**Kick-off: remote control toy humanoid robot**

Our customer is a toy importer that supplies two large retail chains and meets them every autumn for price talks. It wants a talking, walking robot for the gift season, with lit eyes and forearms. One forearm fires three suction darts. Plan for 100,000 a year. The factory cost must stay under 14 euros without the remote, and will be pressed down each year.

What it must do:
- Stand 350 to 430 mm tall and weigh at most 1.1 kg.
- Travel at 60 mm/s or more on hard floors, with legs that visibly stride: the feet must part by at least 50 mm. Turn on the spot.
- Stand on an 8° slope, feet together, with the arms in any pose.
- Lift each arm through at least 90° within 2 s. A child will force the arms, so each must give way unharmed below 0.5 N m at the shoulder.
- Fire one dart at a time. By the toy safety limits we work to, a dart carries at most 0.08 J and is at least 57 mm long.
- Run for 0.4 hours at 5 W from one rechargeable 3.7 V supply. The supply sits behind a cover that needs a tool, and the cover's fasteners stay with it.
- Charge from any USB-C lead; plug bodies measure up to 12.35 x 6.5 mm.
- Obey our existing 38 kHz infrared remote, which is a separate article.
- Survive 30 N sideways at a foot, and drops from 850 mm onto a hard floor.

We have a moulding shop with its own tool room, a paint and printing line, and hand assembly. Our regular suppliers offer stampings, turned and headed parts, die castings, springs, wire forms, foam, textiles, circuit boards, motors, cells and packaging.

## Design

**What the brief comes down to**

At 1.1 kg the robot weighs 10.8 N. A 30 N push at a foot acts up to 223 mm below the hip, which makes 6.7 N m. If a child holds the torso while the feet pull, the drives load the legs fore and aft; I allow 10 N a foot.

**1. Walking without leg motors**

- In a true two-legged walk one ankle must hold the whole weight. With the ankle 42 mm from the middle, that takes 10.8 N x 42 mm = 0.45 N m. A small toy gearbox gives about a fifth of this, so motors and cost would multiply.
- Rigid legs on wheels are cheapest, but do not stride.
- I drive a wheel in each foot and leave the legs passive. When one foot runs ahead, the legs stride.

The thigh is 108 mm long and swings 17.5° each way, so the feet part by 2 x 108 x sin 17.5° = 65 mm. Two links, 8 mm in front of and behind the hip, form a parallelogram with the thigh and keep torso and foot parallel. A rocker across the pelvis makes the thighs swing in opposition. The body sinks 5 mm toward each end of the stride, and two springs on the rocker help to raise it again.

One bent 6 mm steel axle carries both hips. Under the 30 N push it sees 6,690 N mm / 21.2 mm³ = 316 MPa, which drawn C45 bears, as it yields above 500 MPa. The hip mounts pressed onto it are glass-filled nylon, because they pass this moment to the torso.

**2. One gearbox for five jobs**

Separate gearboxes for wheels, arms and launcher would each fit their job better, but need three sets of tools. The cost aim decides for one: a size 130 brushed motor and four stages of 33:10, or 119:1. The same compound gear serves three times in each box.

The motor stalls at 3.5 mN m and 1.15 A on 3 V. Held to 0.5 A, it gives about 1.2 mN m. With 90% efficiency a stage, the output is 1.2 x 119 x 0.66 = 0.09 N m.

| Axis | Needs | Has |
|---|---|---|
| Wheel, 27 mm tyre | 0.010 N m each on an 8° ramp | 0.09 N m, or 7 N at the floor |
| Arm lift, further 36:10 stage | about 0.1 N m with the heavier arm level | 0.30 N m |
| Launcher | about 0.04 N m to push a latch in | 0.09 N m |

Moulded acetal gears turn on 2 mm steel pins. Shafts run in greased plastic bores; at these loads ball bearings would only add cost.

**3. Feet that turn and do not tip**

Each foot has one driven tyre, on its outer side, and two smooth idlers at the toe. Two tyres on one axle would scrub in a turn. The gearbox's output shaft is the wheel axle itself, which saves a coupling. At 49 rpm the tyre covers 69 mm/s.

The feet are about 115 mm long and hold two of the five motors, which keeps weight low.

**4. Arms that a child can force**

A motor for each arm's outward swing would add two gearboxes. Instead, a ball-ended rod anchored below the lift axis swings the arm out as it is lowered.

Between lift gear and arm sits a plate with six low cones, pressed into holes by a 44 N spring. With friction of 0.2 it rides out at about 0.3 N m. A sideways push lifts a sprung lever off two sloping ribs, at an estimated 0.13 N m. The plate's lug meets stops in the torso after 106° of lift.

**5. Three darts from one motor**

Three fixed barrels would need a release mechanism that selects each one. A rotor with three barrels carries each latch past one fixed cam, so a third of a turn is one shot. A switch on the lamp board cuts the motor off between shots.

The firing spring falls from 5.2 to 1.3 N over 10 mm, which stores 0.033 J. The dart is 64 mm long. Its cup is 14.7 mm across, so that three just clear each other.

**6. A torso that closes like a book**

The split between chest and back runs through the hip and shoulder axes. Every bearing is then half open, and legs, drives, arms and head drop in from behind. A left and right split would bury the shoulder shafts.

Shells are ABS, mostly 1.7 to 1.8 mm thick. Polystyrene is cheaper but brittle in a drop. All 81 screws are one size, 2.3 x 8 mm. Where several bosses nest in cups, one cup fits closely, the farthest is slotted toward it, and the rest have 0.2 mm of play a side, because two mouldings never shrink alike.

**7. Power and leads**

A 600 mAh cell holds 2.2 Wh. It lies in the back on foam that lets it swell, behind a door whose two screws are held by retainers. The USB port is 13 x 7.2 mm. Its corners have a radius of only 0.5 mm, because 2.5 mm would keep out a full-size plug body whose own corners are rounded by less than about 1.4 mm.

Rod, clutch and hub fill the shoulder joint, so the forearm leads run outside, in 5 mm hoses that loop to the back. The wheel motors' leads go down inside the legs, with slack above the hip. Only the four wheel and lift motors share a kind of plug. The infrared receiver looks out through a dyed crown on the forehead.

**Making**

- Shells, trim, rotor and gearbox housings: moulded ABS, parted where the openings lie. Silver trim is painted.
- Gears, clutch plates, swing rods and levers, links, rocker, rotor cap, latches, plungers, thrust collars and wheels: moulded acetal.
- Shoulder hubs and hip mounts: moulded PA6-GF30.
- Windows, visor, lens and crown: moulded polycarbonate.
- Tyres: moulded TPE. Dart cups: TPE moulded round polypropylene shafts.
- Wheel axles, output shafts and gear pins: headed steel, to be knurled where they are pressed; the model still shows them plain.
- Hip axle: drawn rod, bent once and zinc-plated.
- Bought: motors, cell, speaker, switches, screws, washers, knee and link pins, plugs, hoses and bushings. Springs and boards are made to our drawings.

**Assembly and service**

1. Build the five gearboxes.
2. Build each foot on its sole, pin the links to the ankle post, and close thigh and shin round them.
3. Press the legs onto the hip axle, with the rocker between them.
4. Build launcher, fist, arms and head.
5. Lay board, springs, legs, lift drives, arms and head in the chest.
6. Plug in the leads with the back held off, then screw it on with five screws and snap in the hose bushings.
7. Fit cell and door, test, and load the darts.

The cell comes out through its door. Everything else in the torso is reached by taking off the back.

**Check against the brief**

| Target | Verdict |
|---|---|
| 350 to 430 mm tall | Met: 391 mm in full stride, 396 mm with the feet together |
| 1.1 kg | About 920 g, an estimate; to be weighed |
| 60 mm/s | 69 mm/s calculated with both tyres at full speed; in stride the body moves at the mean of the two feet, so the slower one must still make 2 x 60 - 69 = 51 mm/s; to be tested on a low cell |
| Feet part by 50 mm | Met: 65 mm |
| Turn on the spot | To be tested |
| 8° slope | Tips at about 11° forward with the arms level, an estimate; to be tested. Not shown facing uphill: the tyres stand 18 mm behind the ankle, so a centre of mass over the ankle and above 18 / tan 8° = 128 mm rocks the robot onto its heels. That centre has to be worked out with the arms down, and the tyres moved back if the heels don't hold it |
| Arm lift of 90° in 2 s | Travel met, 106°; about 1.3 s at 80°/s, to be tested |
| Gives way below 0.5 N m | Missed at the ends of lift and swing, where fixed stops take the load; in between about 0.3 N m in lift and 0.13 N m sideways, to be tested, as both depend on friction. In place of the screws and the deep oblong socket between shoulder hub and block, a snap joint must let the arm pop off above the clutch's 0.3 and below 0.5 N m; how rod and hose allow this has to be worked out, and it will add cost |
| One dart at a time | Only one latch can touch the cam at once; to be tested |
| Dart 0.08 J, 57 mm | Length met, 64 mm; 0.033 J in the spring, to be measured |
| 0.4 h at 5 W | 2.2 Wh / 5 W = 0.44 h on rated capacity; to be tested, and an aged cell will fall short; if the buyer wants 0.4 h from that too, cell and bay must grow |
| Tool-opened cover, fasteners retained | Cover met, with two screws; the retainers' grip on them is to be tested |
| USB-C plug | Fit met: the largest body has 0.3 mm of room a side, even if its corners are square. To charge from a lead with USB-C at both ends, the board also needs 5.1 kohm from each CC pin to ground, which the model doesn't show yet |
| 38 kHz remote | To be tested for range |
| Talking, lit eyes and forearms | Speaker, eye board and lamp boards are drawn; sound and light to be tested |
| 30 N at a foot | Axle holds, at 316 MPa against a yield above 500 MPa; the plastic parts are to be tested |
| 850 mm drops | To be tested |
| 14 euros | Not costed, so still open: parts, painting and assembly must be priced before tooling; served by the common gearbox, passive legs, rod-driven swing, plain bearings and single screw size |

Weak spots:
- The last pinion's teeth are highly stressed at stall, and need a life test. Their root stress has to be worked out first; if it is too high for acetal, the teeth must be wider or the 0.5 A limit lower.
- The sole clears the floor by 1.6 mm, so carpet is out.
- All moves but the launcher's are timed, without encoders, and will drift as the cell runs down.
- Each arm's gear must roll into mesh as the arm is laid in, which needs care on the line.

The model below still has the screwed shoulders. I won't release it for tooling until they are put right.

design.py (build123d, millimetres) builds the pieces and their assembly, and ends with product, the parts list, where each made piece names the folder of its shop programs. Part 1 of 4:

FILE: design.py
"""An infrared toy robot with a three-dart launcher. It faces -y; its left is +x."""
import math
from functools import cache

from build123d import *


PLAN, SIDE, FRONT = Plane.XY, Plane.YZ, Plane.XZ  # sketch planes; w runs along +z, +x and -y
LEFT, RIGHT = 1, -1
ADD, CUT, KEEP = Mode.ADD, Mode.SUBTRACT, Mode.INTERSECT

# Mouldings and their screws
WALL, DRAFT, RIB_DRAFT, RING_DRAFT, RIB, PLAY = 1.7, 1, 0.6, 1.3, 1.2, 0.15
SCREW_D, SCREW_L, PILOT, PILOT_L, PASS, BOSS, WELL, WELL_BOSS, SEAT = 2.3, 8, 1.9, 18, 2.6, 4.6, 4.9, 7.2, 2
WASHER_D, WASHER_T, SMALL_WASHER, CUP_H, LIP_H = 10, 0.6, (6, 2.7, 0.5), 1.6, 1.4
CUP_FIT, CUP_PLAY, CUP_LEAD_IN = 0.04, 0.2, 0.3  # a side: where a cup locates its boss, and where it leaves room for unlike shrinkage
AXLE, AXLE_PRESS, AXLE_RUN = 3, 2.92, 3.2

# Gearbox, the same in all five drives: four stages of 33:10, 119:1, round the output shaft
MODULE, PINION_Z, WHEEL_Z, SHIFT = 0.5, 10, 33, 0.3
CENTRES = MODULE * (PINION_Z + WHEEL_Z) / 2
MOTOR_D, MOTOR_FLATS, MOTOR_L, MOTOR_SHAFT = 20, 15, 25, 2  # size 130
MOTOR_AT = (0, 9.5)
PIN_A_ANGLE = math.degrees(math.asin(MOTOR_AT[1] / 2 / CENTRES))
PIN_B_ANGLE = PIN_A_ANGLE - 60
PIN_A, PIN_B = [(CENTRES * math.cos(math.radians(a)), CENTRES * math.sin(math.radians(a))) for a in (PIN_A_ANGLE, PIN_B_ANGLE)]
GEARS = [(PIN_A, 2.2), (PIN_B, 4.7), (PIN_A, 7.2)]  # pin and level of the three compound gears
GEAR_FACE, GEAR_L, MOTOR_PINION_LEVEL, OUTPUT_LEVEL, OUTPUT_HUB = 2, 4.9, 1.9, 10.1, 5.6
CASE_FLOOR, CASE_H, CASE_WALL, COVER_T, SLEEVE_L, GEAR_PIN, GEAR_PIN_L, OUTPUT_SHAFT_L = 1.6, 12.5, 1.3, 1.6, 7.5, 2, 14, 24
GEARBOX_L = CASE_H + COVER_T
OUTPUT_END = GEARBOX_L + 0.2  # what is pressed on up to here takes the shaft's thrust on the cover
CASE_SCREWS = [(-7.7, 13), (19.6, -1)]
CASE_DISCS = [(0, 0, 10.5), (*PIN_B, 10.5), (*CASE_SCREWS[1], 3), (*PIN_A, 10.5), (*MOTOR_AT, 11.5)]

# Legs: x runs outward from the leg's middle, z up from the hip, knee or ankle
HIP_X, HIP_Z, SPLAY, THIGH_L, SHIN_L = 34.5, 218, 3, 108, 60
HIP_SWING = 17.5
HIP_R, HIP_HALF, HIP_FLAT, CORE_X, CORE_Y, CORE_WALL, HIP_GROOVE = 17, 14, 16, 14.5, 12, 1.5, 0.35
CORE_OUTLINE, CORE_MOUTH, LEAD_NOTCH = [(CORE_Y, -2, 5), (CORE_Y, 6 - THIGH_L, 3), (3.2, -5 - THIGH_L, 3)], 7 - THIGH_L, 3.6
HIP_AXLE, HIP_AXLE_END, HIP_AXLE_BEND, HIP_BEARING = 6, 14.3, 12, (-9.6, 8)
LINK_OFFSET, LINK_X, LINK_W, LINK_EYES, LINK_SEAT, STOP_D = 8, (-9.4, -2), 3.6, (8, 6.3), 5.1, 5.6
POST_L, POST_FOOT, POST_HALF, KNEE_PIN_L, LINK_PIN_L = 46.5, 11, (13, 11.7), 32, 24  # the ankle bracket's post, from ankle to knee
STUB_RISE, STUB_D, STUB_END = 14, 4, 20.3  # the thigh's stubs, above the knee, which lead the shin
MOUNT_FACE, MOUNT_T, MOUNT_Y, MOUNT_Z = -21, 3.2, 14.5, (-5.5, 6.5)
ROCKER_ARM, ROCKER_BALL_X, ROCKER_BALL, ROCKER_T, ROCKER_W, TRUNNION, TRUNNION_L = 12, -13, 6, 4, 12, 4, 5.6
STRIDE_COIL, STRIDE_KNOB, STRIDE_KNOB_D, STRIDE_SEAT = (6.4, 0.9), (12, -3.6), 5.4, 21
COVER_SCREWS, SHIN_SCREW = [(0, -38), (0, -65)], (0, -34)  # on the leg's centre line
CORE_SCREWS = [(0, -19), (0, -85)]
THIGH_RIBS_Z, KNEE_RIBS_Z, ANKLE_RIBS_Z = -35, -92, -1
CAP_HALF, CAP_RISE, CAP_RIB, RIB_PITCH, RIB_COUNT, RIB_T = 16, 4.6, 2.2, 5.4, 6, 1.7
YOKE_RAIL, YOKE_CHEEK = THIGH_RIBS_Z + CAP_HALF + 0.3, [(1, -32, 0), (-5, -34, 2), (-11, -45, 2), (-14.5, -43, 2), (-20, -24, 0)]
COVER_X, APRON_Y = 23.6, -22.5
COVER_OUTLINE = [(15, -75, 4), (16, -22, 8.5), (-3, -22, 9.5), (-16, -54, 5), (-30, -58.5, 0), (-30, -93, 0), (-18, -89, 3), (-10, -78, 5)]
SHIN_X, SHIN_WINDOW_X, SHIN_BRIDGE, SHIN_HEEL, ANKLE_SPLIT, SHIN_FACET = 26, 19.5, (-20.5, -41), 17, 4, (-57, 8)
SHIN_OUTLINE = [(14.5, 13, 11), (19, -20, 30), (19.3, -54, 30), (16, -SHIN_L - SHIN_HEEL, 8)]
BRACKET_X, PLINTH_HALF, PLINTH_STEP, PLINTH_FOOT, BRACKET_SCREWS = 18, 22.5, -24, -31, [(6, -16.5), (6, 16.5)]
PLINTH_SLOPE = [(-30, PLINTH_FOOT - 9, 0), (-11, PLINTH_FOOT, 0)]

# Feet: x from the robot's middle, y from the ankle, z from the floor
FOOT_SEAM, SOLE_Z, SOLE_T, FOOT_TOP = 59.5, 1.6, 1.3, 39.5
FOOT_RIM = [(59.5, -67.5), (78, -64.5), (93, -57.5), (101, -47), (102, -28), (101.5, 5), (100.5, 38), (93, 47), (59.5, 48), (25, 44), (16.5, 35), (15.5, 5), (15.5, -28), (17, -47), (26, -57.5), (41, -64.5)]
FOOT_CREASE = [(59.5, -43, 33), (73, -42.5, 29.5), (87, -41, 22), (95.5, -37, 17), (98, -24, 17), (98.5, 5, 19), (98, 36, 22), (91, 44.5, 23), (59.5, 45.5, 24), (27, 41.5, 21), (19, 33, 19), (17.5, 5, 19), (18, -24, 17), (21, -37, 17), (30, -41, 22), (45, -42.5, 29.5)]
FOOT_CROWN = [(57, -23), (63, -22.5), (67, -21), (69.5, -18), (70.5, -12), (70.5, 4), (70, 22), (67, 27), (55, 28), (38, 26), (33, 21), (32, 4), (32.5, -12), (34, -18), (39, -21), (48, -22.5)]
SKIRT_Z, TOE_GROOVES, TOE_GROOVE_Y, TOE_SCOOP, SCOOP_X, SCOOP_D = 11.5, (40, 80), (-58, -44.5), (-66.2, 7.5), (25, 54), 4.6
TOE_PAD_W, TOE_PAD_T, TOE_PAD_OVER = 5.6, 1.1, 1.5  # inside, under each groove and past its upper end
TRACK_X, TRACK, WHEEL_W, TYRE_D, WHEEL_D, IDLER_D, AXLE_L = 51.5, 49, 5, 27, 22, 14, 60
TYRE_BORE = 21.3  # stretched 3% over its wheel
DRIVE_Y, IDLER_Y, FOOT_MOTOR_FACE, AXLE_SEAT, THRUST_COLLAR, FOOT_LEAD_HOLE = 18, -44, -5.5, 28.3, (8, 2.1), 9
INNER_SOLE_SCREWS, OUTER_SOLE_SCREWS = [(38, -18), (40, -53), (53, 41)], [(88, 18), (66, -53), (88, -28), (66, 41)]  # the first of each locates its half of the foot
SOLE_SCREWS, SOLE_BOSS_Z = INNER_SOLE_SCREWS + OUTER_SOLE_SCREWS, 7.5

# Torso: outlines as seen from the front, (x, z), for the left side
TORSO_RIM = [(0, 201), (12, 203), (22, 211), (34, 226), (45, 242), (52, 261), (55.6, 282), (56.3, 301), (53.5, 317), (44.5, 327), (31, 328.5), (17, 324.5), (0, 323)]
CHEST_CAP = [(0, 272), (1, 272.4), (2, 273.5), (3.2, 275.5), (4.4, 278), (5.4, 281), (6, 284), (6.2, 287), (6, 290), (5, 292), (3.6, 293), (2, 293.4), (0, 293.5)]
BACK_CAP = [(0, 246), (7, 247), (13, 250), (19, 256), (24, 264), (27, 274), (28.5, 286), (29, 298), (28.5, 308), (25, 314), (18, 316), (10, 316), (0, 316)]
CHEST_DEPTH, BACK_DEPTH, TORSO_WALL, BELLY_RISE = 42, 34, 1.8, 3.4
BELLY_PLATE = [(7, 227, 2), (26, 260, 8), (29, 277, 3), (14, 285, 20)]
SHIELD = [(0, 252.2), (5.5, 254.6), (10.4, 261.5), (13.6, 269), (12.6, 272.8), (7, 274.8), (0, 275.4)]
BELLY_BAND = [(9, 215, 4), (33, 254, 20), (40, 288, 8), (16, 299, 20)]
COLLAR = [(0, 304), (14, 307), (24, 316), (28, 328), (24, 342), (0, 348)]
SHIELD_PEGS = [(-6, 267), (6, 267)]
TORSO_SCREWS = [(41, 262), (0, 208.5), (43, 319)]  # the first locates the back, beside the lift drive's bearings
SHOULDER_X, SHOULDER_Z, HIP_ARCH_R, HIP_ARCH_X, HIP_ARCH_Y = 84, 296, 22, 16.3, 21
BAY, BAY_FLOOR, DOOR, DOOR_T, DOOR_SCREWS, RETAINER = (0, 291, 52, 28), 23, (0, 290, 56, 44), 1.5, [(0, 273.5), (0, 308.5)], (4, 0.5)
CELL, CELL_X, CELL_PAD, CELL_PLUG, CELL_PLUG_AT = (42, 8, 25), -4.4, (38, 2, 20), (5.8, 8.6, 14), (22, 27.5, 291.5)
CELL_LEAD_HOLE = (CELL_PLUG_AT[0], 299.8, CELL_PLUG[0] + 0.8, CELL_PLUG[1] + 0.8)
SWITCH_Z, SWITCH_BODY, SWITCH_TRAVEL = 259, (12, 6, 6), 3
STRAP_T, STRAP_SCREWS, STRAP_Y = 2.4, [(-9, SWITCH_Z), (9, SWITCH_Z)], BACK_DEPTH - TORSO_WALL - SWITCH_BODY[1]
BOARD_Z, BOARD_T, MAIN_BOARD, BOARD_RIB_X, REAR_RIB_X = 243.5, 1.2, (0, -3, 64, 46), 17, 23.5
TONGUE_W, TONGUE_Y, USB_PORT = 18, 31, (0, BOARD_Z + BOARD_T + 1.6, 13, 7.2)  # the port takes a USB-C plug's body, 12.35 x 6.5 at most
HOSE_PORT, PORT_Y, PORT_D, PORT_WALL, BUSHING_L, FERRULE_D, FERRULE_L = (22, 255.4), 34.2, 11, 1.6, (1.5, 4.5), 7, 2.5  # the port of a strain-relief bushing of size 4P

# Head
HEAD_Y, HEAD_Z, NECK_R, NECK_FLANGE_Z, NECK_FLANGE = -2.5, 356.5, 9.5, 315.6, 12
HEAD_PROFILE = [(0, 31.5), (10, 30.7), (20, 27.6), (27, 22.8), (31.2, 17.5), (33.4, 12)]  # (x, radius) about the ears' axis
VISOR = [(0, -24.8), (11, -23), (20, -17.5), (26, -7.5), (27.7, 2), (25.2, 10.3), (20.5, 13.4), (15.5, 11.2), (11.5, 6.8), (7, 2.8), (0, 1.6)]
EYE = [(3.5, -6.6, 1.5), (14, -7, 9), (22.5, -3.2, 0.6), (15, -1, 9), (3.5, -2.8, 1.5)]  # the red lens stands in two slots of the dark visor
LENS = [(15, -8.2, 6), (23.6, -4.6, 1), (23.6, -1.8, 1), (15, 0, 6), (3, -1.8, 0)]
BROW = [(2.6, 2.6, 3), (16, 18, 30), (19, 27, 0), (19.5, 40, 0)]
CROWN = [(1.4, -25, 1.4), (11.5, -11, 20), (14.6, 3, 25), (13.5, 23, 5)]
CROWN_TILT, BROW_RISE, CROWN_RISE, VISOR_RISE, VISOR_RIM = 58, 1, 2.6, 1, 1.1
EAR_R, EAR_FOOT, EAR_X, EAR_SEAT = 17.3, 31.3, 40, 21
EAR_PAD = (-9.2, -7.8, -4.7, 4.7)  # inside, behind the ear's notch
HEAD_SCREWS = [(21, 15), (19, -17)]
EYE_BOARD = [(-20, -11, 2), (20, -11, 2), (20, 8, 2), (14.5, 10, 1), (14.5, 21, 3), (-14.5, 21, 3), (-14.5, 10, 1), (-20, 8, 2)]
EYE_BOARD_Y, EYE_BOARD_SCREWS, RECEIVER_Z, SPEAKER_D, SPEAKER_T, SPEAKER_Y = -11, [(-12, 5.5), (12, 5.5)], 17, 28, 5, 20
RECEIVER_WINDOW = [(3.4, 12.5, 1), (8, 18.5, 2), (9, 26, 2)]  # behind the crown

# Shoulder drive: x along the lift axis
LIFT_MODULE, LIFT_PINION_Z, LIFT_GEAR_Z = 0.8, 10, 36
LIFT_CENTRES = LIFT_MODULE * (LIFT_PINION_Z + LIFT_GEAR_Z) / 2
LIFT_MOTOR_FACE, LIFT_GEAR_X, LIFT_GEAR_FACE, LIFT_GEAR_HUB, HUB_END, HUB_STEP, HUB_FLANGE = 15.5, 32.4, 3.8, 7.8, 26.6, 49.5, 57
HUB_FLOOR, HUB_LIP, CRADLE_Z = HUB_FLANGE + 2.4, SHOULDER_X - 17.4, 262.2
HUB_D, HUB_TIP, SPLINE_ROOT, SPLINE_TIP, SPLINE_W = 10.6, 5.2, 3.1, 4.2, 1.8
CLUTCH_T, CLUTCH_R, LUG_R, LUG_W, LUG_ANGLE, STOP_Y = 3.2, 9.5, 14, 7, 30, 10.5
CLUTCH_POSTS, CLUTCH_POST_D, CLUTCH_RISE, CLUTCH_RAMP = 6, 3, 0.6, 28
CRADLE_RIBS, CRADLE_PLAY, OUTBOARD_BEARING = (1.8, 10.9), 0.05, (37, 39)
ANCHOR_X, ANCHOR_DROP, SOCKET_ARM, SOCKET_Z, SOCKET_BOSS, BALL, ROD_D = 53.3, 9.5, 9.3, 5, 6.6, 4, 2
LEVER_R, LEVER_T, LEVER_SCREW, ROD_HEADING, VEE_DEPTH, VEE_RAMP, PIVOT_TOP = 5.9, 6.65, (4.1, -8.4), 27, 2.1, 35, 12
SWING_COIL, SWING_SEAT, SWING_STOPS, KEY_R, KEY_W = (9.8, 0.9), 26.5, (-2, 36), 12, 4.4

# Arms: the upper arm runs along -y from the swing axis, the forearm along +x from the elbow
LIFT_RANGE, LIFT = (-16, 90), {LEFT: 20, RIGHT: -16}  # degrees below level
RIGHT_SWING, ELBOW_BEND, UPPER_ARM_L = 2.5, {LEFT: 52, RIGHT: 40}, 56.5
BLOCK_R, BLOCK_BORE, BLOCK_RIB_R, SHOULDER_HALF, ELBOW_HALF, NECK_HALF = 15, 13.4, 17, 20.6, 19.7, (13.5, 17.5)
DISC_R, DISC_Z, ARM_BOX, ARM_BOX_Z = 22.5, (21, 29.5), (17.5, -35, -18.5), 22.6
ARM_SCREWS, BLOCK_SCREWS = [(0, 0), (-7.5, -27.5), (7.5, -27.5)], [(-8.9, -13.4), (8.9, 13.4)]
FORK, FORK_Z, HOSE_X, HOSE_BOSS, HOSE_D = [(0, 0, 17.5), (17, 0, 9)], (20, 25.2), 33, (19, 15, 31), 5
FOREARM_SCREWS, LAMP_X, LAMP_D, LAMP_BORE, LAMP_GAP, LAMP_RIB_Y, LAMP_SLOT = [(-8.6, 0), (17, -15.2), (17, 15.2)], 38.2, 41, 22, 10, 9, 16.8
LAUNCHER_PROFILE = [(14, 23.6), (22, 25.6), (34, 26.4), (47, 26), (59, 24.4)]  # (x, radius)
FIST_PROFILE = [(13, 21.4), (22, 23.2), (34, 23.2), (48, 22.6), (60, 20.4)]
WINDOW = {RIGHT: (51.5, 11, 11), LEFT: (52, 7.5, 20)}  # middle, length, width
WINDOW_TURNS, PANE_PLAY, PANE_FRAME = {RIGHT: (90, -90), LEFT: (90, -90, 0)}, 0.12, (2.2, 0.7)
WING_L, WING_W, WING_T = 1.8, 8, 1.05
COLLAR_X, COLLAR_R, NOSE_R, MUZZLE_X, FACE_R = (62.5, 73), 20, 16.8, 83, 13.7
CLAW = [(57.4, 21.4, 0), (58, 25.2, 0), (65, 25.4, 0), (73, 22.8, 0), (73, 20.3, 0), (62, 20.3, 0)]
CLAW_SIDE = [(56, 0, 0), (56, 4.6, 0), (67, 10, 0.8), (74, 8, 0), (74, 0, 0)]
FIST_RIM = [(55, 0), (57, 12.5), (65, 17.6), (78, 17.8), (88.5, 16), (92, 9), (92.5, 0)]
FIST_CAP = [(64, 0), (65, 5), (68, 8.5), (76, 9.5), (83, 9), (85.5, 5), (86, 0)]
FIST_Z, THUMB_AT, THUMB_D, FIST_SCREW = 19.5, (74, -2), 14, (85.5, 0)

# Sockets on the main board, (x, y) in the robot's frame, with their pins along x, and wire holes in the small boards
SOCKETS = {"cell": (4.5, 16, 3), "switch": (-6.5, 16, 2), "launcher": (-17.5, 16, 4), "fist": (15, 16, 2), "left wheels": (27.5, 16, 2), "right wheels": (-27.5, 16, 2),
           "head": (-10.5, 9, 4), "left lift": (-1.5, 9, 2), "right lift": (5.5, 9, 2), "speaker": (12.5, 9, 2)}  # all stand clear of the open chest
# JST XH for the supply, ZH for the hoses' leads, Molex PicoBlade for the speaker, JST PH for the rest: only the four motors, which are wired alike, share a plug
SOCKET_PITCH = {**dict.fromkeys(SOCKETS, 2), "cell": 2.5, "switch": 2.5, "launcher": 1.5, "fist": 1.5, "speaker": 1.25}
WIRE_D, BEND_R = 1, 3.2
LAMP_FEED, LAMP_MOTOR, EYE_FEED = [(-16, -5.2), (-14.4, -8.6), (-12, -11.6), (-8.4, -13.2)], [(-11.6, 12.2), (-14, 9)], (-3, 3)

# The hoses' loops, (point, heading): the last two of each stay with the torso. They leave the bosses in a wider bend, of three diameters
HOSE_LOOPS = {
    LEFT: [((117, -96, 253), (7.5, 3, -6)), ((130, -69, 221), (2, 4, -9)), ((132, -54, 177), (-4.5, 3, -8.5)), ((114, -36, 160), (-5.5, 8, -1)), ((102, -1, 175), (-0.5, 7.5, 6.5)), ((94, 52, 231), (-4, 6.5, 6.5)), ((47, 72, 255), (-9, -3.5, 2))],
    RIGHT: [((-105, -121, 313), (-3, -6, -7.5)), ((-114, -123, 263), (-0.5, 5.5, -8.5)), ((-111, -70, 228), (1, 9.5, -2.5)), ((-104, -27, 221), (2, 9.5, -1)), ((-72, 50, 217), (6, 8, 0.5)), ((-26, 70, 232), (4.5, -2, 8.5))],
}

# Launcher: z along the forearm, from the elbow
BARREL_R, BARREL_ANGLE, BARREL_TIP, DART_D, DART_L, CUP_L, CUP_X = 8.6, 102, 91, 4.4, 58.8, 14, 103.5
CUP_D = 14.7  # the cups just clear each other, where larger ones would crowd
LAUNCHER_MOTOR_FACE, CAP_POCKET, LATCH_Z, LATCH_T, ROTOR_R, ROTOR_SCREW_R = 21, 40, 53.5, 2.4, 18.8, 12
CLUTCH_COIL, FIRING_COIL, LATCH_COIL = (11.6, 1.2), (4, 0.4), (2.3, 0.2)  # outside and wire diameters
PLUNGER_D, PLUNGER_L, STROKE, LATCH_EYE, LATCH_RING, LATCH_TRAVEL, LATCH_TIP, LATCH_SPRING = 6.4, 11.5, 10, 6.8, 9.2, 1.9, 21.1, (14.3, 19.3)
BARREL_LEAD_IN = (0.5, 1)  # wide and deep, where the plunger enters the barrel
INDEX_ANGLE, INDEX_R, INDEX_BODY, INDEX_TIP, INDEX_TRAVEL = 82, 16.1, (4.2, 4.6, 3), 12.3, 1.2


def sin(degrees):
    return math.sin(math.radians(degrees))


def cos(degrees):
    return math.cos(math.radians(degrees))


def tan(degrees):
    return math.tan(math.radians(degrees))


def polar(radius, degrees):
    return radius * cos(degrees), radius * sin(degrees)


def mirrored(half):
    """A whole outline from its half at u >= 0."""
    return [*half, *[(-p[0], *p[1:]) for p in reversed(half) if p[0]]]


def oblong(u0, u1, v0, v1, radius=0):
    return [(u0, v0, radius), (u1, v0, radius), (u1, v1, radius), (u0, v1, radius)]


def centred(u, v, width, height, radius=0):
    return oblong(u - width / 2, u + width / 2, v - height / 2, v + height / 2, radius)


def turning(points):
    """1 if the points run anticlockwise, else -1."""
    return math.copysign(1, sum(p[0] * q[1] - p[1] * q[0] for p, q in zip(points, points[1:] + points[:1])))


def outline(corners, inset=0):
    """A closed wire round corners (u, v, radius), drawn in by inset."""
    corners, ends = corners[:: int(turning(corners))], []
    for before, (u, v, radius), after in zip(corners[-1:] + corners, corners, corners[1:] + corners[:1]):
        a, b = Vector(u - before[0], v - before[1]).normalized(), Vector(after[0] - u, after[1] - v).normalized()
        bend = math.atan2(a.cross(b).Z, a.dot(b))
        corner = Vector(u, v) + Vector(-a.Y - b.Y, a.X + b.X) * (inset / (1 + a.dot(b)))
        reach = max(radius - inset * math.copysign(1, bend), 0.1) * math.tan(abs(bend) / 2) if radius else 0
        ends.append((corner - a * reach, a, corner + b * reach))
    edges = []
    for (start, way, end), following in zip(ends, ends[1:] + ends[:1]):
        if (end - start).length > 1e-6:
            edges.append(Edge.make_tangent_arc(start, way, end))
        edges.append(Edge.make_line(end, following[0]))
    return Wire(edges)


def hull(discs):
    """The corners of a belt laid round discs (u, v, radius)."""
    touched = [max(discs, key=lambda d: d[0] * cos(a + 0.3) + d[1] * sin(a + 0.3) + d[2]) for a in range(360)]
    ring = [d for d, before in zip(touched, touched[-1:] + touched) if d != before]
    normals = [math.degrees(math.atan2(q[1] - p[1], q[0] - p[0]) - math.acos((p[2] - q[2]) / math.dist(p[:2], q[:2]))) for p, q in zip(ring, ring[1:] + ring[:1])]
    corners = []
    for (u, v, radius), first, last in zip(ring, normals[-1:] + normals, normals):
        wrap = (last - first) % 360
        parts = 1 if wrap < 150 else 2
        for k in range(parts):
            du, dv = polar(radius / cos(wrap / parts / 2), first + wrap * (k + 0.5) / parts)
            corners.append((u + du, v + dv, radius - 0.05 * (parts - 1)))
    return corners


def stack(corners, levels, on=PLAN):
    """An outline carried through levels (w, inset): a drafted body with its steps and bevels."""
    return Solid.make_loft([on * outline(corners, inset).translate((0, 0, w)) for w, inset in levels], ruled=True)


def prism(corners, w0, w1, on=PLAN, inset=0, draft=DRAFT):
    """An extrusion that narrows from w0 to w1."""
    return stack(corners, [(w0, inset), (w1, inset + abs(w1 - w0) * tan(draft))], on)


def keel(corners, half, on=PLAN, inset=0, draft=DRAFT):
    """An extrusion that narrows both ways from its parting plane."""
    return stack(corners, [(-half, inset + half * tan(draft)), (0, inset), (half, inset + half * tan(draft))], on)


def rib(u0, u1, v0, v1, tip, root, on=PLAN):
    return prism(oblong(u0, u1, v0, v1), tip, root, on, draft=-RIB_DRAFT)


def peg(at, w0, w1, d, on=PLAN, draft=RIB_DRAFT):
    """A round pin or hole, d across at w0, that narrows toward w1."""
    base, length = Plane(on.from_local_coords((*at, w0)), z_dir=on.z_dir * math.copysign(1, w1 - w0)), abs(w1 - w0)
    return Solid.make_cone(d / 2, d / 2 - length * tan(draft), length, base) if draft else Solid.make_cylinder(d / 2, length, base)


def post(at, tip, root, d, on=PLAN):
    return peg(at, tip, root, d, on, -RIB_DRAFT)


def bore(at, w0, w1, d, on=PLAN):
    return peg(at, w0, w1, d, on, 0)


def pilot(at, w0, w1, on=PLAN):
    """The hole in which a screw cuts its thread, from its mouth at w0."""
    return peg(at, w0, w0 + max(-PILOT_L, min(w1 - w0, PILOT_L)), PILOT, on)


def turned(profile, on=PLAN, at=(0, 0)):
    """A body of revolution about w, from points (radius, w)."""
    section = Face(Wire.make_polygon([(r, 0, w) for r, w in profile]))
    return on * Solid.revolve(section, 360, Axis.Z).translate((*at, 0))


def ball(centre, d):
    return Solid.make_sphere(d / 2).translate(centre)


def drawn_in(points, inset):
    """The points of a closed curve, moved inward."""
    way = turning(points)
    along = [Vector(q[0] - p[0], q[1] - p[1]).normalized() for p, q in zip(points[-1:] + points, points[1:] + points[:1])]
    return [(p[0] - way * inset * t.Y, p[1] + way * inset * t.X, *p[2:]) for p, t in zip(points, along)]


def curve(points, pace):
    """A smooth closed wire through points, spaced like the points of pace."""
    steps = [math.dist(p[:2], q[:2]) ** 0.75 for p, q in zip(pace, pace[1:] + pace[:1])]
    return Wire([Edge.make_spline([Vector(*p) for p in points], periodic=True, parameters=[sum(steps[:k]) for k in range(len(steps) + 1)])])


def flowing(points, w0, w1, on=PLAN, inset=0, draft=DRAFT):
    """A drafted extrusion of a smooth closed curve."""
    levels = [(w0, inset), (w1, inset + abs(w1 - w0) * tan(draft))]
    return Solid.make_loft([on * curve([(*p, w) for p in drawn_in(points, by)], points) for w, by in levels], ruled=True)


def pillow(rim, cap, depth, fullness, on=PLAN, wall=0):
    """A sculpted half body that rises from the curve rim at w = 0 to the flat cap at w = depth."""
    edge, top, rings = drawn_in(rim, wall), drawn_in(cap, 0.15 * wall), []
    for angle in range(0, 91, 10):
        size = (cos(angle) ** fullness + sin(angle) ** fullness) ** (1 / fullness)
        rise = 0.97 * sin(angle) / size + 0.03 * angle / 90
        closed = 0.95 * (1 - cos(angle) / size) + 0.05 * rise
        w = rise * (depth - math.copysign(1, depth) * wall)
        rings.append(on * curve([(p[0] + (q[0] - p[0]) * closed, p[1] + (q[1] - p[1]) * closed, w) for p, q in zip(edge, top)], rim))
    return Solid.make_loft(rings)


def reach(body, at, way, on=PLAN):
    """How far from w = 0 a line along w leaves the body."""
    hits = body.find_intersection_points(Axis(on.from_local_coords((*at, 0)), on.z_dir * way))
    return max(way * on.to_local_coords(point).Z for point, _ in hits)


def bosses(spots, way, on=PLAN, depth=45):
    return [post(at, 0, way * depth, BOSS, on) for at in spots]


def pilots(room, spots, way, on=PLAN):
    return [pilot(at, 0, way * (reach(room, at, way, on) - 1.5), on) for at in spots]


def well_bosses(spots, way, on=PLAN, depth=45):
    return [post(at, 0, way * depth, WELL_BOSS, on) for at in spots]


def wells(spots, way, on=PLAN, depth=45):
    """Counterbores from outside that seat the screw's head just short of the parting plane."""
    mouth = WELL / 2 + (depth - SEAT) * tan(RIB_DRAFT)
    return [turned([(0, -way), (PASS / 2, -way), (PASS / 2, way * SEAT), (WELL / 2, way * SEAT), (mouth, way * depth), (0, way * depth)], on, at) for at in spots]


def cups(spots, way, on=PLAN):
    """Collars on the well bosses take the tips of the other half's bosses, so that the halves sit true before a screw goes in.

    The first cup locates the halves, the farthest is slotted toward it and clocks them, and the others have play all round.
    """
    first, tip, found = spots[0], -way * CUP_H, []
    farthest = max(spots, key=lambda at: math.dist(at, first))
    for at in spots:
        r = BOSS / 2 + (CUP_FIT if at in (first, farthest) else CUP_PLAY)
        flare = [(0, 0), (0.02, 0.7 * tip), (CUP_LEAD_IN, tip)]
        with BuildPart() as cup:
            add(turned([(0, 0), (0, tip), (WELL_BOSS / 2 - 0.03, tip), (WELL_BOSS / 2, 0)], on, at))
            if at == farthest != first:
                du, dv, _ = (Vector(at) - Vector(first)).normalized() * (CUP_PLAY - CUP_FIT)
                add(stack(hull([(at[0] + end * du, at[1] + end * dv, r) for end in (-1, 1)]), [(w, -out) for out, w in flare], on), mode=CUT)
            else:
                add(turned([(0, 0), *[(r + out, w) for out, w in flare], (0, tip)], on, at), mode=CUT)
        found.append(cup.part)
    return found


def gear_face(module, teeth, shift):
    """Involute teeth of 20 degrees with a moulded gear's backlash; the first tooth lies on +x."""
    pitch = module * teeth / 2
    base, tip, root = pitch * cos(20), pitch + module * (0.95 + shift), pitch - module * (1.25 - shift)
    involute = lambda r: math.tan(math.acos(min(base / r, 1))) - math.acos(min(base / r, 1))
    half = lambda r: math.degrees(module * (math.pi / 2 + 2 * shift * tan(20) - 0.09) / (2 * pitch) + involute(pitch) - involute(r))
    radii, edges = (root, (root + tip) / 2, tip), []
    for k in range(teeth):
        middle = 360 * k / teeth
        rising, falling = [polar(r, middle - half(r)) for r in radii], [polar(r, middle + half(r)) for r in radii[::-1]]
        edges += [Edge.make_three_point_arc(*rising), Edge.make_line(rising[2], falling[0]), Edge.make_three_point_arc(*falling)]
        edges.append(Edge.make_line(falling[2], polar(root, middle + 360 / teeth - half(root))))
    return Face(Wire(edges))


def meshing(centre, teeth, other, other_teeth, other_angle):
    """The angle at which a gear stands in mesh with another."""
    line = math.degrees(math.atan2(centre[1] - other[1], centre[0] - other[0]))
    return line + 180 + 180 / teeth - (other_angle - line) * other_teeth / teeth


def gearbox_nest(place, away, play=PLAY):
    """The room of a gearbox at place, and its way out of a cradle in the direction away."""
    out = (place.inverse() * Pos(place.position + Vector(away) * 40)).position
    discs = [(u, v, r + play) for u, v, r in CASE_DISCS] + [(u + out.X, v + out.Y, r + 1) for u, v, r in CASE_DISCS]
    return place * stack(hull(discs), [(-PLAY, CASE_H * tan(RIB_DRAFT)), (CASE_H, 0), (GEARBOX_L + PLAY, 0)])


def reflected(part):
    return part.mirror(SIDE)


# Bought parts


def make_screw():
    with BuildPart() as screw:
        add(turned([(0, -SCREW_L), (0.25, -SCREW_L), (SCREW_D / 2, 1.84 - SCREW_L), (SCREW_D / 2, 0), (2.2, 0), (2.2, 1.1), (1.45, 1.9), (0, 1.9)]))
        with Locations((0, 0, 1.9)):
            Box(2.2, 0.5, 1.6, mode=CUT)
            Box(0.5, 2.2, 1.6, mode=CUT)
    return screw.part


def tube(outer, inner, length):
    with BuildPart() as part:
        with BuildSketch():
            Circle(outer / 2)
            Circle(inner / 2, mode=CUT)
        extrude(amount=length)
    return part.part


def coil(outer, wire, length):
    return tube(outer, outer - 2 * wire, length)


def dowel(d, length):
    with BuildPart() as pin:
        Cylinder(d / 2, length, align=(Align.CENTER, Align.CENTER, Align.MIN))
        chamfer(pin.edges().filter_by(GeomType.CIRCLE), d / 10)
    return pin.part


def make_washer():
    return tube(WASHER_D, 2.5, WASHER_T)


def make_small_washer():
    return tube(*SMALL_WASHER)


def make_retainer():
    return tube(RETAINER[0], SCREW_D, RETAINER[1])


def make_knee_pin():
    return dowel(AXLE, KNEE_PIN_L)


def make_link_pin():
    return dowel(AXLE, LINK_PIN_L)


def make_hose_ferrule():
    return tube(FERRULE_D, HOSE_D, FERRULE_L)


def make_hose_bushing():
    """Closed round the hose and pushed into its port from outside, until its barb springs out behind the wall."""
    r, (flange, shank), neck = PORT_D / 2, BUSHING_L, -PORT_WALL - 0.05
    with BuildPart() as bushing:
        add(turned([(HOSE_D / 2, flange), (r + 0.6, flange), (r + 1, flange - 0.4), (r + 1, 0), (r - 0.05, 0), (r - 0.05, neck), (r + 0.4, neck), (r - 0.6, -shank), (HOSE_D / 2, -shank)]))
        add(bore((0, 0), -shank, -0.3, PORT_D - 2.2), mode=CUT)
    return bushing.part


def make_cell_plug():
    """The plug and socket in the cell's lead, mated."""
    with BuildPart() as plug:
        Box(*CELL_PLUG)
        chamfer(plug.edges().filter_by(Axis.Z).group_by(Axis.X)[-1], 1)  # the key
    return plug.part


def make_cell_pad():
    with BuildPart() as pad:
        Box(*CELL_PAD, align=(Align.CENTER, Align.MAX, Align.CENTER))
    return pad.part


def make_motor():
    with BuildPart() as motor:
        with BuildSketch():
            Circle(MOTOR_D / 2)
            Rectangle(MOTOR_D + 1, MOTOR_FLATS, mode=KEEP)
        extrude(amount=-MOTOR_L)
        add([bore((0, 0), 0, 1.6, 6), bore((0, 0), -MOTOR_L, -MOTOR_L - 2, 10)])
        with Locations((-4, MOTOR_FLATS / 2, 2 - MOTOR_L), (4, MOTOR_FLATS / 2, 2 - MOTOR_L)):
            Box(1.6, 2, 0.4)  # solder tags
        add(bore((0, 0), 2, -MOTOR_L - 1, MOTOR_SHAFT + 0.06), mode=CUT)
        add(bore((0, 0), -2, -MOTOR_L + 5, 13), mode=CUT)
    return motor.part


def make_armature():
    with BuildPart() as armature:
        add([bore((0, 0), 9.5, -MOTOR_L - 0.8, MOTOR_SHAFT), bore((0, 0), -2.2, -MOTOR_L + 5.2, 12.4)])
    return armature.part


# Gearbox


def make_gearbox_case():
    """A tray for the gears, with a sleeve underneath into which the motor is pushed."""
    body = hull(CASE_DISCS)
    with BuildPart() as case:
        add(prism(body, CASE_H, 0, draft=RIB_DRAFT))
        add(prism(body, CASE_H, CASE_FLOOR, inset=CASE_WALL, draft=RIB_DRAFT), mode=CUT)
        add([post(at, CASE_H, 1, BOSS) for at in CASE_SCREWS])
        add([post(at, level - 0.1, 1, 3.8) for at, level in GEARS[:2]])
        with BuildPart() as sleeve:
            add(peg(MOTOR_AT, 0, -SLEEVE_L, MOTOR_D + 2.6))
            add(prism(centred(*MOTOR_AT, 30, MOTOR_FLATS + 2.6), 0, -SLEEVE_L, draft=RIB_DRAFT), mode=KEEP)
            with BuildPart(mode=CUT):
                add(post(MOTOR_AT, 0, -SLEEVE_L, MOTOR_D + 0.2))
                add(prism(centred(*MOTOR_AT, 30, MOTOR_FLATS + 0.2), 0, -SLEEVE_L, draft=-RIB_DRAFT), mode=KEEP)
            add([peg((MOTOR_AT[0] + u, MOTOR_AT[1] + v), 0, 1 - SLEEVE_L, 1.1) for way in (-1, 1) for u, v in ((way * (MOTOR_D / 2 + 0.5), 0), (way * 5, MOTOR_FLATS / 2 + 0.5), (way * 5, -MOTOR_FLATS / 2 - 0.5))])  # crush ribs
            add(post((0, 0), 0, -SLEEVE_L, 6), mode=CUT)
        add([bore(MOTOR_AT, 0, CASE_FLOOR, 6.1), bore((0, 0), 0, CASE_FLOOR, AXLE_RUN)], mode=CUT)
        add([bore(at, 0, level, GEAR_PIN - 0.03) for at, level in GEARS[:2]], mode=CUT)
        add([pilot(at, CASE_H, CASE_FLOOR) for at in CASE_SCREWS], mode=CUT)
    return case.part


def make_gearbox_cover():
    with BuildPart() as cover:
        add(prism(hull(CASE_DISCS), CASE_H, GEARBOX_L))
        add([post(at, level + GEAR_L + 0.15, CASE_H, 3.9) for at, level in GEARS[1:]])
        add([bore(at, level + GEAR_L, GEARBOX_L, GEAR_PIN + 0.08) for at, level in GEARS[1:]], mode=CUT)
        add([bore((0, 0), CASE_H, GEARBOX_L, OUTPUT_HUB + 0.2), *[bore(at, CASE_H, GEARBOX_L, PASS) for at in CASE_SCREWS]], mode=CUT)
    return cover.part


def make_motor_pinion():
    with BuildPart() as pinion:
        extrude(gear_face(MODULE, PINION_Z, SHIFT), amount=4.6, dir=(0, 0, 1))
        add(bore((0, 0), 0, 4.6, MOTOR_SHAFT - 0.05), mode=CUT)
    return pinion.part


def make_compound_gear():
    with BuildPart() as gear:
        extrude(gear_face(MODULE, WHEEL_Z, -SHIFT), amount=GEAR_FACE, dir=(0, 0, 1))
        extrude(gear_face(MODULE, PINION_Z, SHIFT), amount=GEAR_L, dir=(0, 0, 1))
        add(bore((0, 0), 0, GEAR_L, GEAR_PIN + 0.1), mode=CUT)
    return gear.part


def make_output_gear():
    hub = OUTPUT_END - OUTPUT_LEVEL
    with BuildPart() as gear:
        extrude(gear_face(MODULE, WHEEL_Z, -SHIFT), amount=GEAR_FACE + 0.3, dir=(0, 0, 1))
        add(bore((0, 0), 0, hub, OUTPUT_HUB))
        add(bore((0, 0), 0, hub, AXLE_PRESS), mode=CUT)
    return gear.part


def make_gear_pin():
    return dowel(GEAR_PIN, GEAR_PIN_L)


def make_output_shaft():
    return dowel(AXLE, OUTPUT_SHAFT_L)


def make_axle():
    return dowel(AXLE, AXLE_L)


def train_places():
    """Where the motor pinion and the three compound gears stand, in mesh with the output gear."""
    places, last, angle = [], (0, 0), 0
    for at, level in [*GEARS[::-1], (MOTOR_AT, MOTOR_PINION_LEVEL)]:
        angle = meshing(at, PINION_Z, last, WHEEL_Z, angle)
        places.insert(0, Pos(*at, level) * Rot(0, 0, angle))
        last = at
    return places


# Legs. The right leg is the left one turned half round; only its covers and trim face the other way.

SHIN_SWING = math.degrees(math.atan2(STUB_RISE * sin(HIP_SWING), POST_L + STUB_RISE * cos(HIP_SWING)))
HIP = Pos(HIP_X, 0, HIP_Z) * Rot(0, -SPLAY, 0)
THIGH = HIP * Rot(-HIP_SWING, 0, 0)
KNEE = THIGH * Pos(0, 0, -THIGH_L) * Rot(HIP_SWING, 0, 0)
ANKLE = KNEE * Pos(0, 0, -POST_L)
SHIN = ANKLE * Rot(-SHIN_SWING, 0, 0) * Pos(0, 0, SHIN_L)
STRIDE = -ANKLE.position.Y
ANKLE_ON_FOOT = Pos(0, STRIDE, 0) * ANKLE
LINKS, STUB = [(-LINK_OFFSET, 0), (LINK_OFFSET, 0)], (0, STUB_RISE - THIGH_L)
ROCKER_END = (THIGH * Pos(ROCKER_BALL_X, 0, ROCKER_ARM)).position
ROCKER_TURN = math.degrees(math.atan2(ROCKER_END.Y, ROCKER_END.X))
ROCKER = Pos(0, 0, ROCKER_END.Z) * Rot(0, 0, ROCKER_TURN)
PLINTH_TOP = -SHIN_HEEL - 0.6

def core_body(way, wall=0):
    """Half of the hip barrel and of the column under it, whose side wall runs on to the knee."""
    with BuildPart() as body:
        add(bore((0, 0), -20, 20, 2 * (HIP_R - wall), FRONT))
        if not wall:
            add(turned([(HIP_R - HIP_GROOVE, 0), (HIP_R + HIP_GROOVE, -2 * HIP_GROOVE), (HIP_R + HIP_GROOVE, 2 * HIP_GROOVE)], FRONT), mode=CUT)
        add(prism(oblong(-HIP_HALF, HIP_HALF, -20, 20), 0, way * ((HIP_FLAT if way < 0 else 20) - wall), SIDE, wall), mode=KEEP)
        add(prism(mirrored(CORE_OUTLINE), 0, way * (CORE_X - wall), SIDE, wall, RIB_DRAFT))
    return body.part


def arc_slot(y, radius):
    """The slot in which a post of that radius, at y beside the hip, swings from stop to stop."""
    ends = [polar(y, way * HIP_SWING) for way in (-1, 1)]
    return hull([(*ends[0], radius), (y * 1.03, 0, radius), (*ends[1], radius)])


def core_notches(way):
    """The mouth for the ankle bracket's post, the seats of the rib caps' pegs, and the notch in which the motor's lead is laid."""
    mouth = prism(oblong(-CORE_Y - 1, CORE_Y + 1, -THIGH_L - 8, CORE_MOUTH), 0, way * (CORE_X - CORE_WALL), SIDE)
    return [mouth, *[bore((0, z), -14, 14, 3.1, FRONT) for z in (THIGH_RIBS_Z, KNEE_RIBS_Z)], bore((0, 0), HIP_R - 3, HIP_R + 1, LEAD_NOTCH)]


def thigh_core(way):
    """Both halves turn on the hip axle. The inner one (-1) takes the rocker's ball, and its arc slots end the stride."""
    knee, arm, inside, bearing = (0, -THIGH_L), (0, ROCKER_ARM), way * (CORE_X - CORE_WALL), HIP_BEARING[way > 0]
    with BuildPart() as room:
        add(core_body(way, CORE_WALL))
        add((bosses if way > 0 else well_bosses)(CORE_SCREWS, way, SIDE, 20), mode=CUT)
        add([rib(-HIP_HALF, HIP_HALF, z - RIB / 2, z + RIB / 2, 7 if way > 0 else LINK_X[0] - 0.6, way * 20, SIDE) for _, z in CORE_SCREWS], mode=CUT)  # brace the bosses, clear of lead and links
        if way > 0:
            add(post((0, 0), bearing, 20, HIP_AXLE + 3.4, SIDE), mode=CUT)
        else:
            add([rib(-HIP_HALF, HIP_HALF, -6.7, 6.7, bearing, -20, SIDE), rib(-2, 2, 0, ROCKER_ARM, bearing, -20, SIDE), post(arm, -7, -20, ROCKER_BALL + 2.4, SIDE)], mode=CUT)
    with BuildPart() as core:
        add(core_body(way))
        add([peg(STUB, way * CORE_X, way * STUB_END, STUB_D + 0.06, SIDE), peg(knee, way * CORE_X, way * (KNEE_PIN_L / 2 + 0.2), AXLE + 4, SIDE)])
        if way < 0:
            add(peg(arm, -4, -HIP_FLAT, ROCKER_BALL + 3, SIDE))
        add(room.part, mode=CUT)
        add(core_notches(way), mode=CUT)
        add([bore(at, inside - way, way * 20, WELL_BOSS + 0.5, SIDE) for at in COVER_SCREWS], mode=CUT)
        add(bore(knee, 0, way * 20, AXLE_RUN, SIDE), mode=CUT)
        r, far = HIP_AXLE / 2 + 0.075, HIP_AXLE_END + 0.7 if way > 0 else -20
        add(turned([(0, bearing), (r + 0.4, bearing), (r, bearing + way * 0.4), (r, far), (0, far)], SIDE), mode=CUT)
        if way > 0:
            add([pilot(at, 0, inside, SIDE) for at in CORE_SCREWS], mode=CUT)
        else:
            add(cups(CORE_SCREWS, way, SIDE))
            add([*wells(CORE_SCREWS, way, SIDE, 20), post(arm, -8.5, -20, ROCKER_BALL + 0.05, SIDE)], mode=CUT)
            add([prism(arc_slot(y, STOP_D / 2 + 0.04), bearing, -20, SIDE, draft=-RIB_DRAFT) for y, _ in LINKS], mode=CUT)
    return core.part


def make_thigh_core_inner():
    return thigh_core(-1)


def make_thigh_core_outer():
    return thigh_core(1)


def make_hip_axle():
    """One rod through both hips, bent to the spread of the legs."""
    half = HIP_X / cos(SPLAY) + HIP_AXLE_END
    with BuildPart() as axle:
        with BuildLine(FRONT) as path:
            FilletPolyline(polar(half, 180 - SPLAY), (0, 0), polar(half, SPLAY), radius=HIP_AXLE_BEND)
        with BuildSketch(Plane(path.line @ 0, z_dir=path.line % 0)):
            Circle(HIP_AXLE / 2)
        sweep()
        chamfer([face.edge() for face in axle.faces().filter_by(GeomType.PLANE)], 0.5)
    return axle.part


def make_hip_mount():
    """Pressed onto the hip axle and trapped between chest and back. Its two posts end the stride and carry the thigh links."""
    back, face, step, tip = MOUNT_FACE - MOUNT_T, -HIP_FLAT - 0.3, LINK_X[0] - 0.1, LINK_X[1] + 0.1
    with BuildPart() as mount:
        add(prism(oblong(-MOUNT_Y, MOUNT_Y, *MOUNT_Z, 1), MOUNT_FACE, back, SIDE))
        add(prism(hull([(0, 0, HIP_AXLE / 2 + 2), *[(*at, STOP_D / 2 + 0.5) for at in LINKS]]), face, MOUNT_FACE, SIDE, draft=-RIB_DRAFT))
        add([part for at in LINKS for part in (post(at, step, face, STOP_D, SIDE), peg(at, step, tip, LINK_SEAT, SIDE))])
        add([hole for at in LINKS for hole in (pilot(at, tip, tip - SCREW_L - 0.5, SIDE), peg(at, back, -12, 2.6, SIDE))], mode=CUT)
        add(peg((0, 0), back, face, HIP_AXLE + 0.35, SIDE), mode=CUT)
        add([bore(polar(HIP_AXLE / 2 + 0.5, angle), face, back + 1, 1.1, SIDE) for angle in range(30, 360, 60)])  # crush ribs without draft take up the sizes' scatter
    return mount.part


def make_thigh_link():
    """One in front of the hip and one behind it: with the thigh they keep torso and foot parallel."""
    (start, end), knee = LINK_X, (0, -THIGH_L)
    with BuildPart() as link:
        add(prism(oblong(-LINK_W / 2, LINK_W / 2, -THIGH_L, 0), start, end, SIDE, draft=RIB_DRAFT))
        add([peg((0, 0), start, end, LINK_EYES[0], SIDE), peg(knee, start, -start, LINK_EYES[1], SIDE, DRAFT)])
        add([peg((0, 0), start, end, LINK_SEAT + 0.1, SIDE), bore(knee, start, end, AXLE + 0.1, SIDE), post(knee, end, -start, AXLE + 0.1, SIDE)], mode=CUT)
    return link.part


def make_rocker():
    """Lies across the pelvis and makes the thighs swing in opposition; the stride springs bear on its two knobs."""
    half, (x, y) = math.hypot(ROCKER_END.X, ROCKER_END.Y), STRIDE_KNOB
    neck, waist = half - 3.7, ROCKER_T / 2 + 0.15
    with BuildPart() as rocker:
        add(keel(mirrored([(0, ROCKER_W / 2, 8), (neck, waist, 0), (neck, -waist, 0), (0, -ROCKER_W / 2, 8)]), ROCKER_T / 2))
        add([bore((0, 0), way * (neck - 1), way * half, ROCKER_T + 0.2, SIDE) for way in (-1, 1)])
        with Locations((-half, 0), (half, 0)):
            Sphere(ROCKER_BALL / 2)
        with Locations((-x, y), (x, y)):
            Sphere(STRIDE_KNOB_D / 2)
        Box(3 * half, 2 * ROCKER_W, ROCKER_T, mode=KEEP)
        add([peg((0, 0), 0, way * TRUNNION_L, TRUNNION + 0.08) for way in (-1, 1)])
        add([post((0, 0), 0, way * TRUNNION_L, 1.5) for way in (-1, 1)], mode=CUT)
    return rocker.part


def stride_spring_ends(side):
    """From its seat in the chest to the ring on which it meets the rocker's knob."""
    outer, wire = STRIDE_COIL
    seat, knob = Vector(side * STRIDE_KNOB[0], 0.12 - STRIDE_SEAT, ROCKER_END.Z), (ROCKER * Pos(side * STRIDE_KNOB[0], STRIDE_KNOB[1])).position
    return seat, knob - (knob - seat).normalized() * math.sqrt(STRIDE_KNOB_D**2 - (outer - 2 * wire) ** 2) / 2


def make_left_stride_spring():
    return coil(*STRIDE_COIL, round(math.dist(*map(tuple, stride_spring_ends(LEFT))), 2))


def make_right_stride_spring():
    return coil(*STRIDE_COIL, round(math.dist(*map(tuple, stride_spring_ends(RIGHT))), 2))


def cap_segment(x, width, half, rise, skirt):
    """A slice of a drum that stands rise in front of y = 0, on a low skirt."""
    radius = (half**2 + (rise - skirt) ** 2) / (2 * (rise - skirt))
    with BuildPart() as segment:
        add(prism(centred(x, 0, width, 2 * half), 0, 10, FRONT))
        add(bore((radius - rise, 0), -20, 20, 2 * radius, SIDE), mode=KEEP)
    return segment.part


def cap_pocket(grown=0):
    return stack(centred(0, 0, 2 * CORE_X - 2.8, 2 * CAP_HALF - 9, 1), [(0, -grown), (1.4 + grown / 2, 0.05 - grown), (CAP_RISE - 1.8 + grown, 5 - grown)], FRONT)


def make_rib_cap():
    """The ribbed face of an imitation servo, at thigh, knee and ankle."""
    with BuildPart() as cap:
        add(cap_segment(0, 2 * CORE_X, CAP_HALF, CAP_RISE, 1.2))
        add([cap_segment((k - (RIB_COUNT - 1) / 2) * RIB_PITCH, RIB_T, CAP_HALF - 1.2, CAP_RISE + CAP_RIB, 2.3) for k in range(RIB_COUNT)])
        add(cap_pocket(), mode=CUT)
        add(bore((0, 0), CAP_RISE - 1, -2.2, 3, FRONT))
    return cap.part


def yoke_gaps():
    return [prism(oblong(-CORE_X - 0.2, CORE_X + 0.2, -50, top), -1, w, FRONT, draft=RIB_DRAFT) for top, w in ((YOKE_RAIL + 0.1, 18), (0, CORE_Y + 0.05))]


def make_hip_yoke():
    """The white tab, rail and cheeks round the top of the thigh, one in front and one behind."""
    rail, face = YOKE_RAIL, HIP_HALF + 0.05
    with BuildPart() as yoke:
        add(prism([(-14, rail + 1, 0), (14, rail + 1, 0), (14, 12.5, 12), (-14, 12.5, 12)], face, face + 1.8, FRONT))
        add(prism(oblong(-17.3, 17.3, -46, rail + 1.6, 1.5), 0.2, face + 2.2, FRONT, draft=RIB_DRAFT))
        add(yoke_gaps(), mode=CUT)
        add(prism([*YOKE_CHEEK, (-20, -52, 0), (1, -52, 0)], -20, 20, SIDE, draft=0), mode=CUT)
    return yoke.part


def knee_window():
    """The frame's opening, and the slope behind its sill that clears the ankle bracket's post."""
    low, half = KNEE_RIBS_Z - CAP_HALF - 0.3, CORE_X + 0.16
    slope = prism([(-4, low + 1, 0), (-CORE_Y - 0.1, low + 1, 0), (-CORE_Y - 1.9, low - 5, 0), (-4, low - 5, 0)], -half + 0.2, half - 0.2, SIDE, draft=0)
    return [slope, *[prism(oblong(-half, half, z, -70), 4, w, FRONT, draft=RIB_DRAFT) for z, w in ((low - 0.15, 17), (low - 6, CORE_Y))]]


def make_knee_frame():
    low, face = KNEE_RIBS_Z - CAP_HALF - 0.3, CORE_Y + 0.05
    with BuildPart() as frame:
        add(stack([(-17.6, -79, 0), (-17.6, low - 1, 0), (-14.6, low - 4, 0), (14.6, low - 4, 0), (17.6, low - 1, 0), (17.6, -79, 0)], [(4.5, 0), (face + 2.4, 0.12), (face + 3.4, 0.8)], FRONT))
        add(knee_window(), mode=CUT)
    return frame.part


def cover_section(wall=0):
    return prism([(-4, 30, 0), (-4, APRON_Y - 0.33, 0), (COVER_X, APRON_Y + 1.9, 12), (COVER_X, 30, 0)], -10, -100, inset=wall, draft=0)


@cache
def thigh_cover(way):
    """The half on the +x side: with bosses (1) as the outer one, with screw wells (-1) as the inner one."""
    with BuildPart() as room:
        add(cover_section(WALL))
        add([post(at, CORE_X + 0.05, 30, 10, SIDE) for at in COVER_SCREWS], mode=CUT)
        add([post(at, 0, 30, WELL_BOSS, SIDE) for at in COVER_SCREWS] if way < 0 else [peg(at, 30, 0, WELL_BOSS + 0.3, SIDE, 1.5) for at in COVER_SCREWS], mode=CUT)
    with BuildPart() as cover:
        add(cover_section())
        add(prism(COVER_OUTLINE, 0, 30, SIDE), mode=KEEP)
        add(room.part, mode=CUT)
        add(wells(COVER_SCREWS, 1, SIDE, 30) if way < 0 else [pilot(at, 0, COVER_X - WALL, SIDE) for at in COVER_SCREWS], mode=CUT)
    return cover.part


def make_left_thigh_cover_outer():
    return thigh_cover(1)


def make_left_thigh_cover_inner():
    return reflected(thigh_cover(-1))


def make_right_thigh_cover_outer():
    return reflected(thigh_cover(1))


def make_right_thigh_cover_inner():
    return thigh_cover(-1)


def shin_body(way, wall=0):
    levels = [(0, 0), (SHIN_X - 4.5, 0.35), (SHIN_X - 2.2, 0.9), (SHIN_X - 0.7, 2.2), (SHIN_X, 4.2)]
    (start, slope), side = SHIN_FACET, SHIN_X - wall
    with BuildPart() as body:
        add(stack(mirrored(SHIN_OUTLINE), [(way * max(x - 0.9 * wall, 0), inset + wall * (1 - inset / 6)) for x, inset in levels], SIDE))
        add(prism([(way * (side + run * tan(slope)), start + run, 0) for run in (10, -30)] + [(way * 40, start - 30, 0), (way * 40, start + 10, 0)], -30, 30, FRONT, draft=0), mode=CUT)  # the side falls away toward the heel
    return body.part


def shin_windows():
    """The forks for knee and ankle."""
    top, bottom = SHIN_BRIDGE
    return [prism(mirrored([(0, z, 0), (SHIN_WINDOW_X, z + lean, r), (SHIN_WINDOW_X, end, 0)]), -23, 23, FRONT, draft=0) for z, lean, r, end in ((top, 0.5, 4, 16), (bottom, -0.5, 6, -80))]


def shin(way):
    """The inner half (-1) has the screw wells; the lower one is also the ankle's pivot. The slot at the top follows the thigh's stub."""
    ankle, top, rise = (0, -SHIN_L), SHIN_BRIDGE[0], POST_L + STUB_RISE - SHIN_L
    with BuildPart() as room:
        add(shin_body(way, WALL))
        add(shin_windows())
        add([rib(y, 2 * y, top - 8.2, top - 7, 0, way * 30, SIDE) for y in (-14.5, 14.5)] + [rib(-15, 15, top - 8.2, top - 7, way * (POST_HALF[0] + 1), way * 30, SIDE)], mode=CUT)
        add([post((0, rise / 2), way * (CORE_X + 0.3), way * 30, STUB_D + 3.6, SIDE), post(ankle, way * (BRACKET_X + 0.3), way * 30, 9.6, SIDE)], mode=CUT)
        add([post(ankle, ANKLE_SPLIT, way * 30, WELL_BOSS, SIDE), *(bosses if way > 0 else well_bosses)([SHIN_SCREW], way, SIDE)], mode=CUT)
    with BuildPart() as half:
        add(shin_body(way))
        add(room.part, mode=CUT)
        add(prism(hull([(0, z, STUB_D / 2 + 0.16) for z in (-0.1, rise + 0.1)]), way * CORE_X, way * (SHIN_X - 2.5), SIDE, draft=RIB_DRAFT), mode=CUT)
        if way > 0:
            add([pilot(SHIN_SCREW, 0, SHIN_X - 3, SIDE), pilot(ankle, ANKLE_SPLIT, SHIN_X - 2, SIDE)], mode=CUT)
        else:
            add([post(ankle, ANKLE_SPLIT, -1, WELL_BOSS, SIDE), *cups([SHIN_SCREW], way, SIDE)])
            add([*wells([SHIN_SCREW], way, SIDE, 30), Pos(ANKLE_SPLIT, 0, 0) * wells([ankle], way, SIDE, 30)[0]], mode=CUT)
    return half.part


def make_shin_inner():
    return shin(-1)


def make_shin_outer():
    return shin(1)


def plinth(top, grown=0, sunk=0):
    """The ankle bracket's base, whose underside follows the foot's slope on the inner side."""
    with BuildPart() as base:
        add(prism(centred(0, 0, 2 * PLINTH_HALF, 2 * PLINTH_HALF, 1), -45, top, inset=-grown - 0.6, draft=2))
        add(prism([*[(x, z - sunk, r) for x, z, r in PLINTH_SLOPE], (30, PLINTH_FOOT - sunk, 0), (30, 0, 0), (-30, 0, 0)], -30, 30, FRONT, draft=0), mode=KEEP)
    return base.part


def bracket_hollow(grown=0):
    low, step = ANKLE_RIBS_Z - CAP_HALF - 0.3, PLINTH_STEP
    return [prism(centred(0, 0, 2 * BRACKET_X - 3.6, 2 * CORE_Y - 2.8, 1), -45, POST_FOOT - 1.8 + grown, inset=-0.4 - grown, draft=RIB_DRAFT),
            prism(centred(0, 0, 2 * POST_HALF[0] - 4.2, 2 * POST_HALF[1] - 2.7, 1), POST_FOOT - 2, POST_L - 7, inset=-grown, draft=RIB_DRAFT),
            prism(centred(0, 0, 2 * PLINTH_HALF - 4.4, 2 * PLINTH_HALF - 5.6, 1), -45, step - 1.5 + grown, inset=-0.4 - grown),
            prism(centred(0, 0, 2 * PLINTH_HALF - 4.8, 24.4, 1), step - 2, PLINTH_TOP - 1.6 + grown, inset=-grown),
            prism(centred(0, 0, 2 * CORE_X - 2.4, 30, 1), step - 2, low - 1.6 + grown, inset=-grown)]


def bracket_arches():
    return [Pos(-5, way * (PLINTH_HALF - depth), PLINTH_FOOT - 13.5) * Rot(-way * DRAFT, 0, 0) * bore((0, 0), 0, -way * 3.5, d, FRONT) for way in (-1, 1) for d, depth in ((38, 0.9), (34, 1.4))]


def peg_slot():
    return prism(oblong(-1.75, 1.75, -CORE_Y - 0.7, CORE_Y + 0.7), PLINTH_TOP - 3, ANKLE_RIBS_Z + 1.55, draft=RIB_DRAFT)


def bracket_holes(way):
    """In one side: the ankle's bearing, the slot that the shin's screw boss passes, and the seats of knee pin and link pins."""
    rise, inner, outer = SHIN_L + SHIN_SCREW[1], way * (POST_HALF[0] - 4), way * 30
    slot = hull([(end * rise * sin(SHIN_SWING), rise, WELL_BOSS / 2 + 0.5) for end in (-1, 1)])
    pins = [bore((y, POST_L), inner, outer, AXLE - 0.06, SIDE) for y in (-LINK_OFFSET, 0, LINK_OFFSET)]
    return [bore((0, 0), way * (BRACKET_X - 3), outer, WELL_BOSS + 0.6, SIDE), prism(slot, inner, outer, SIDE, draft=0), *pins]
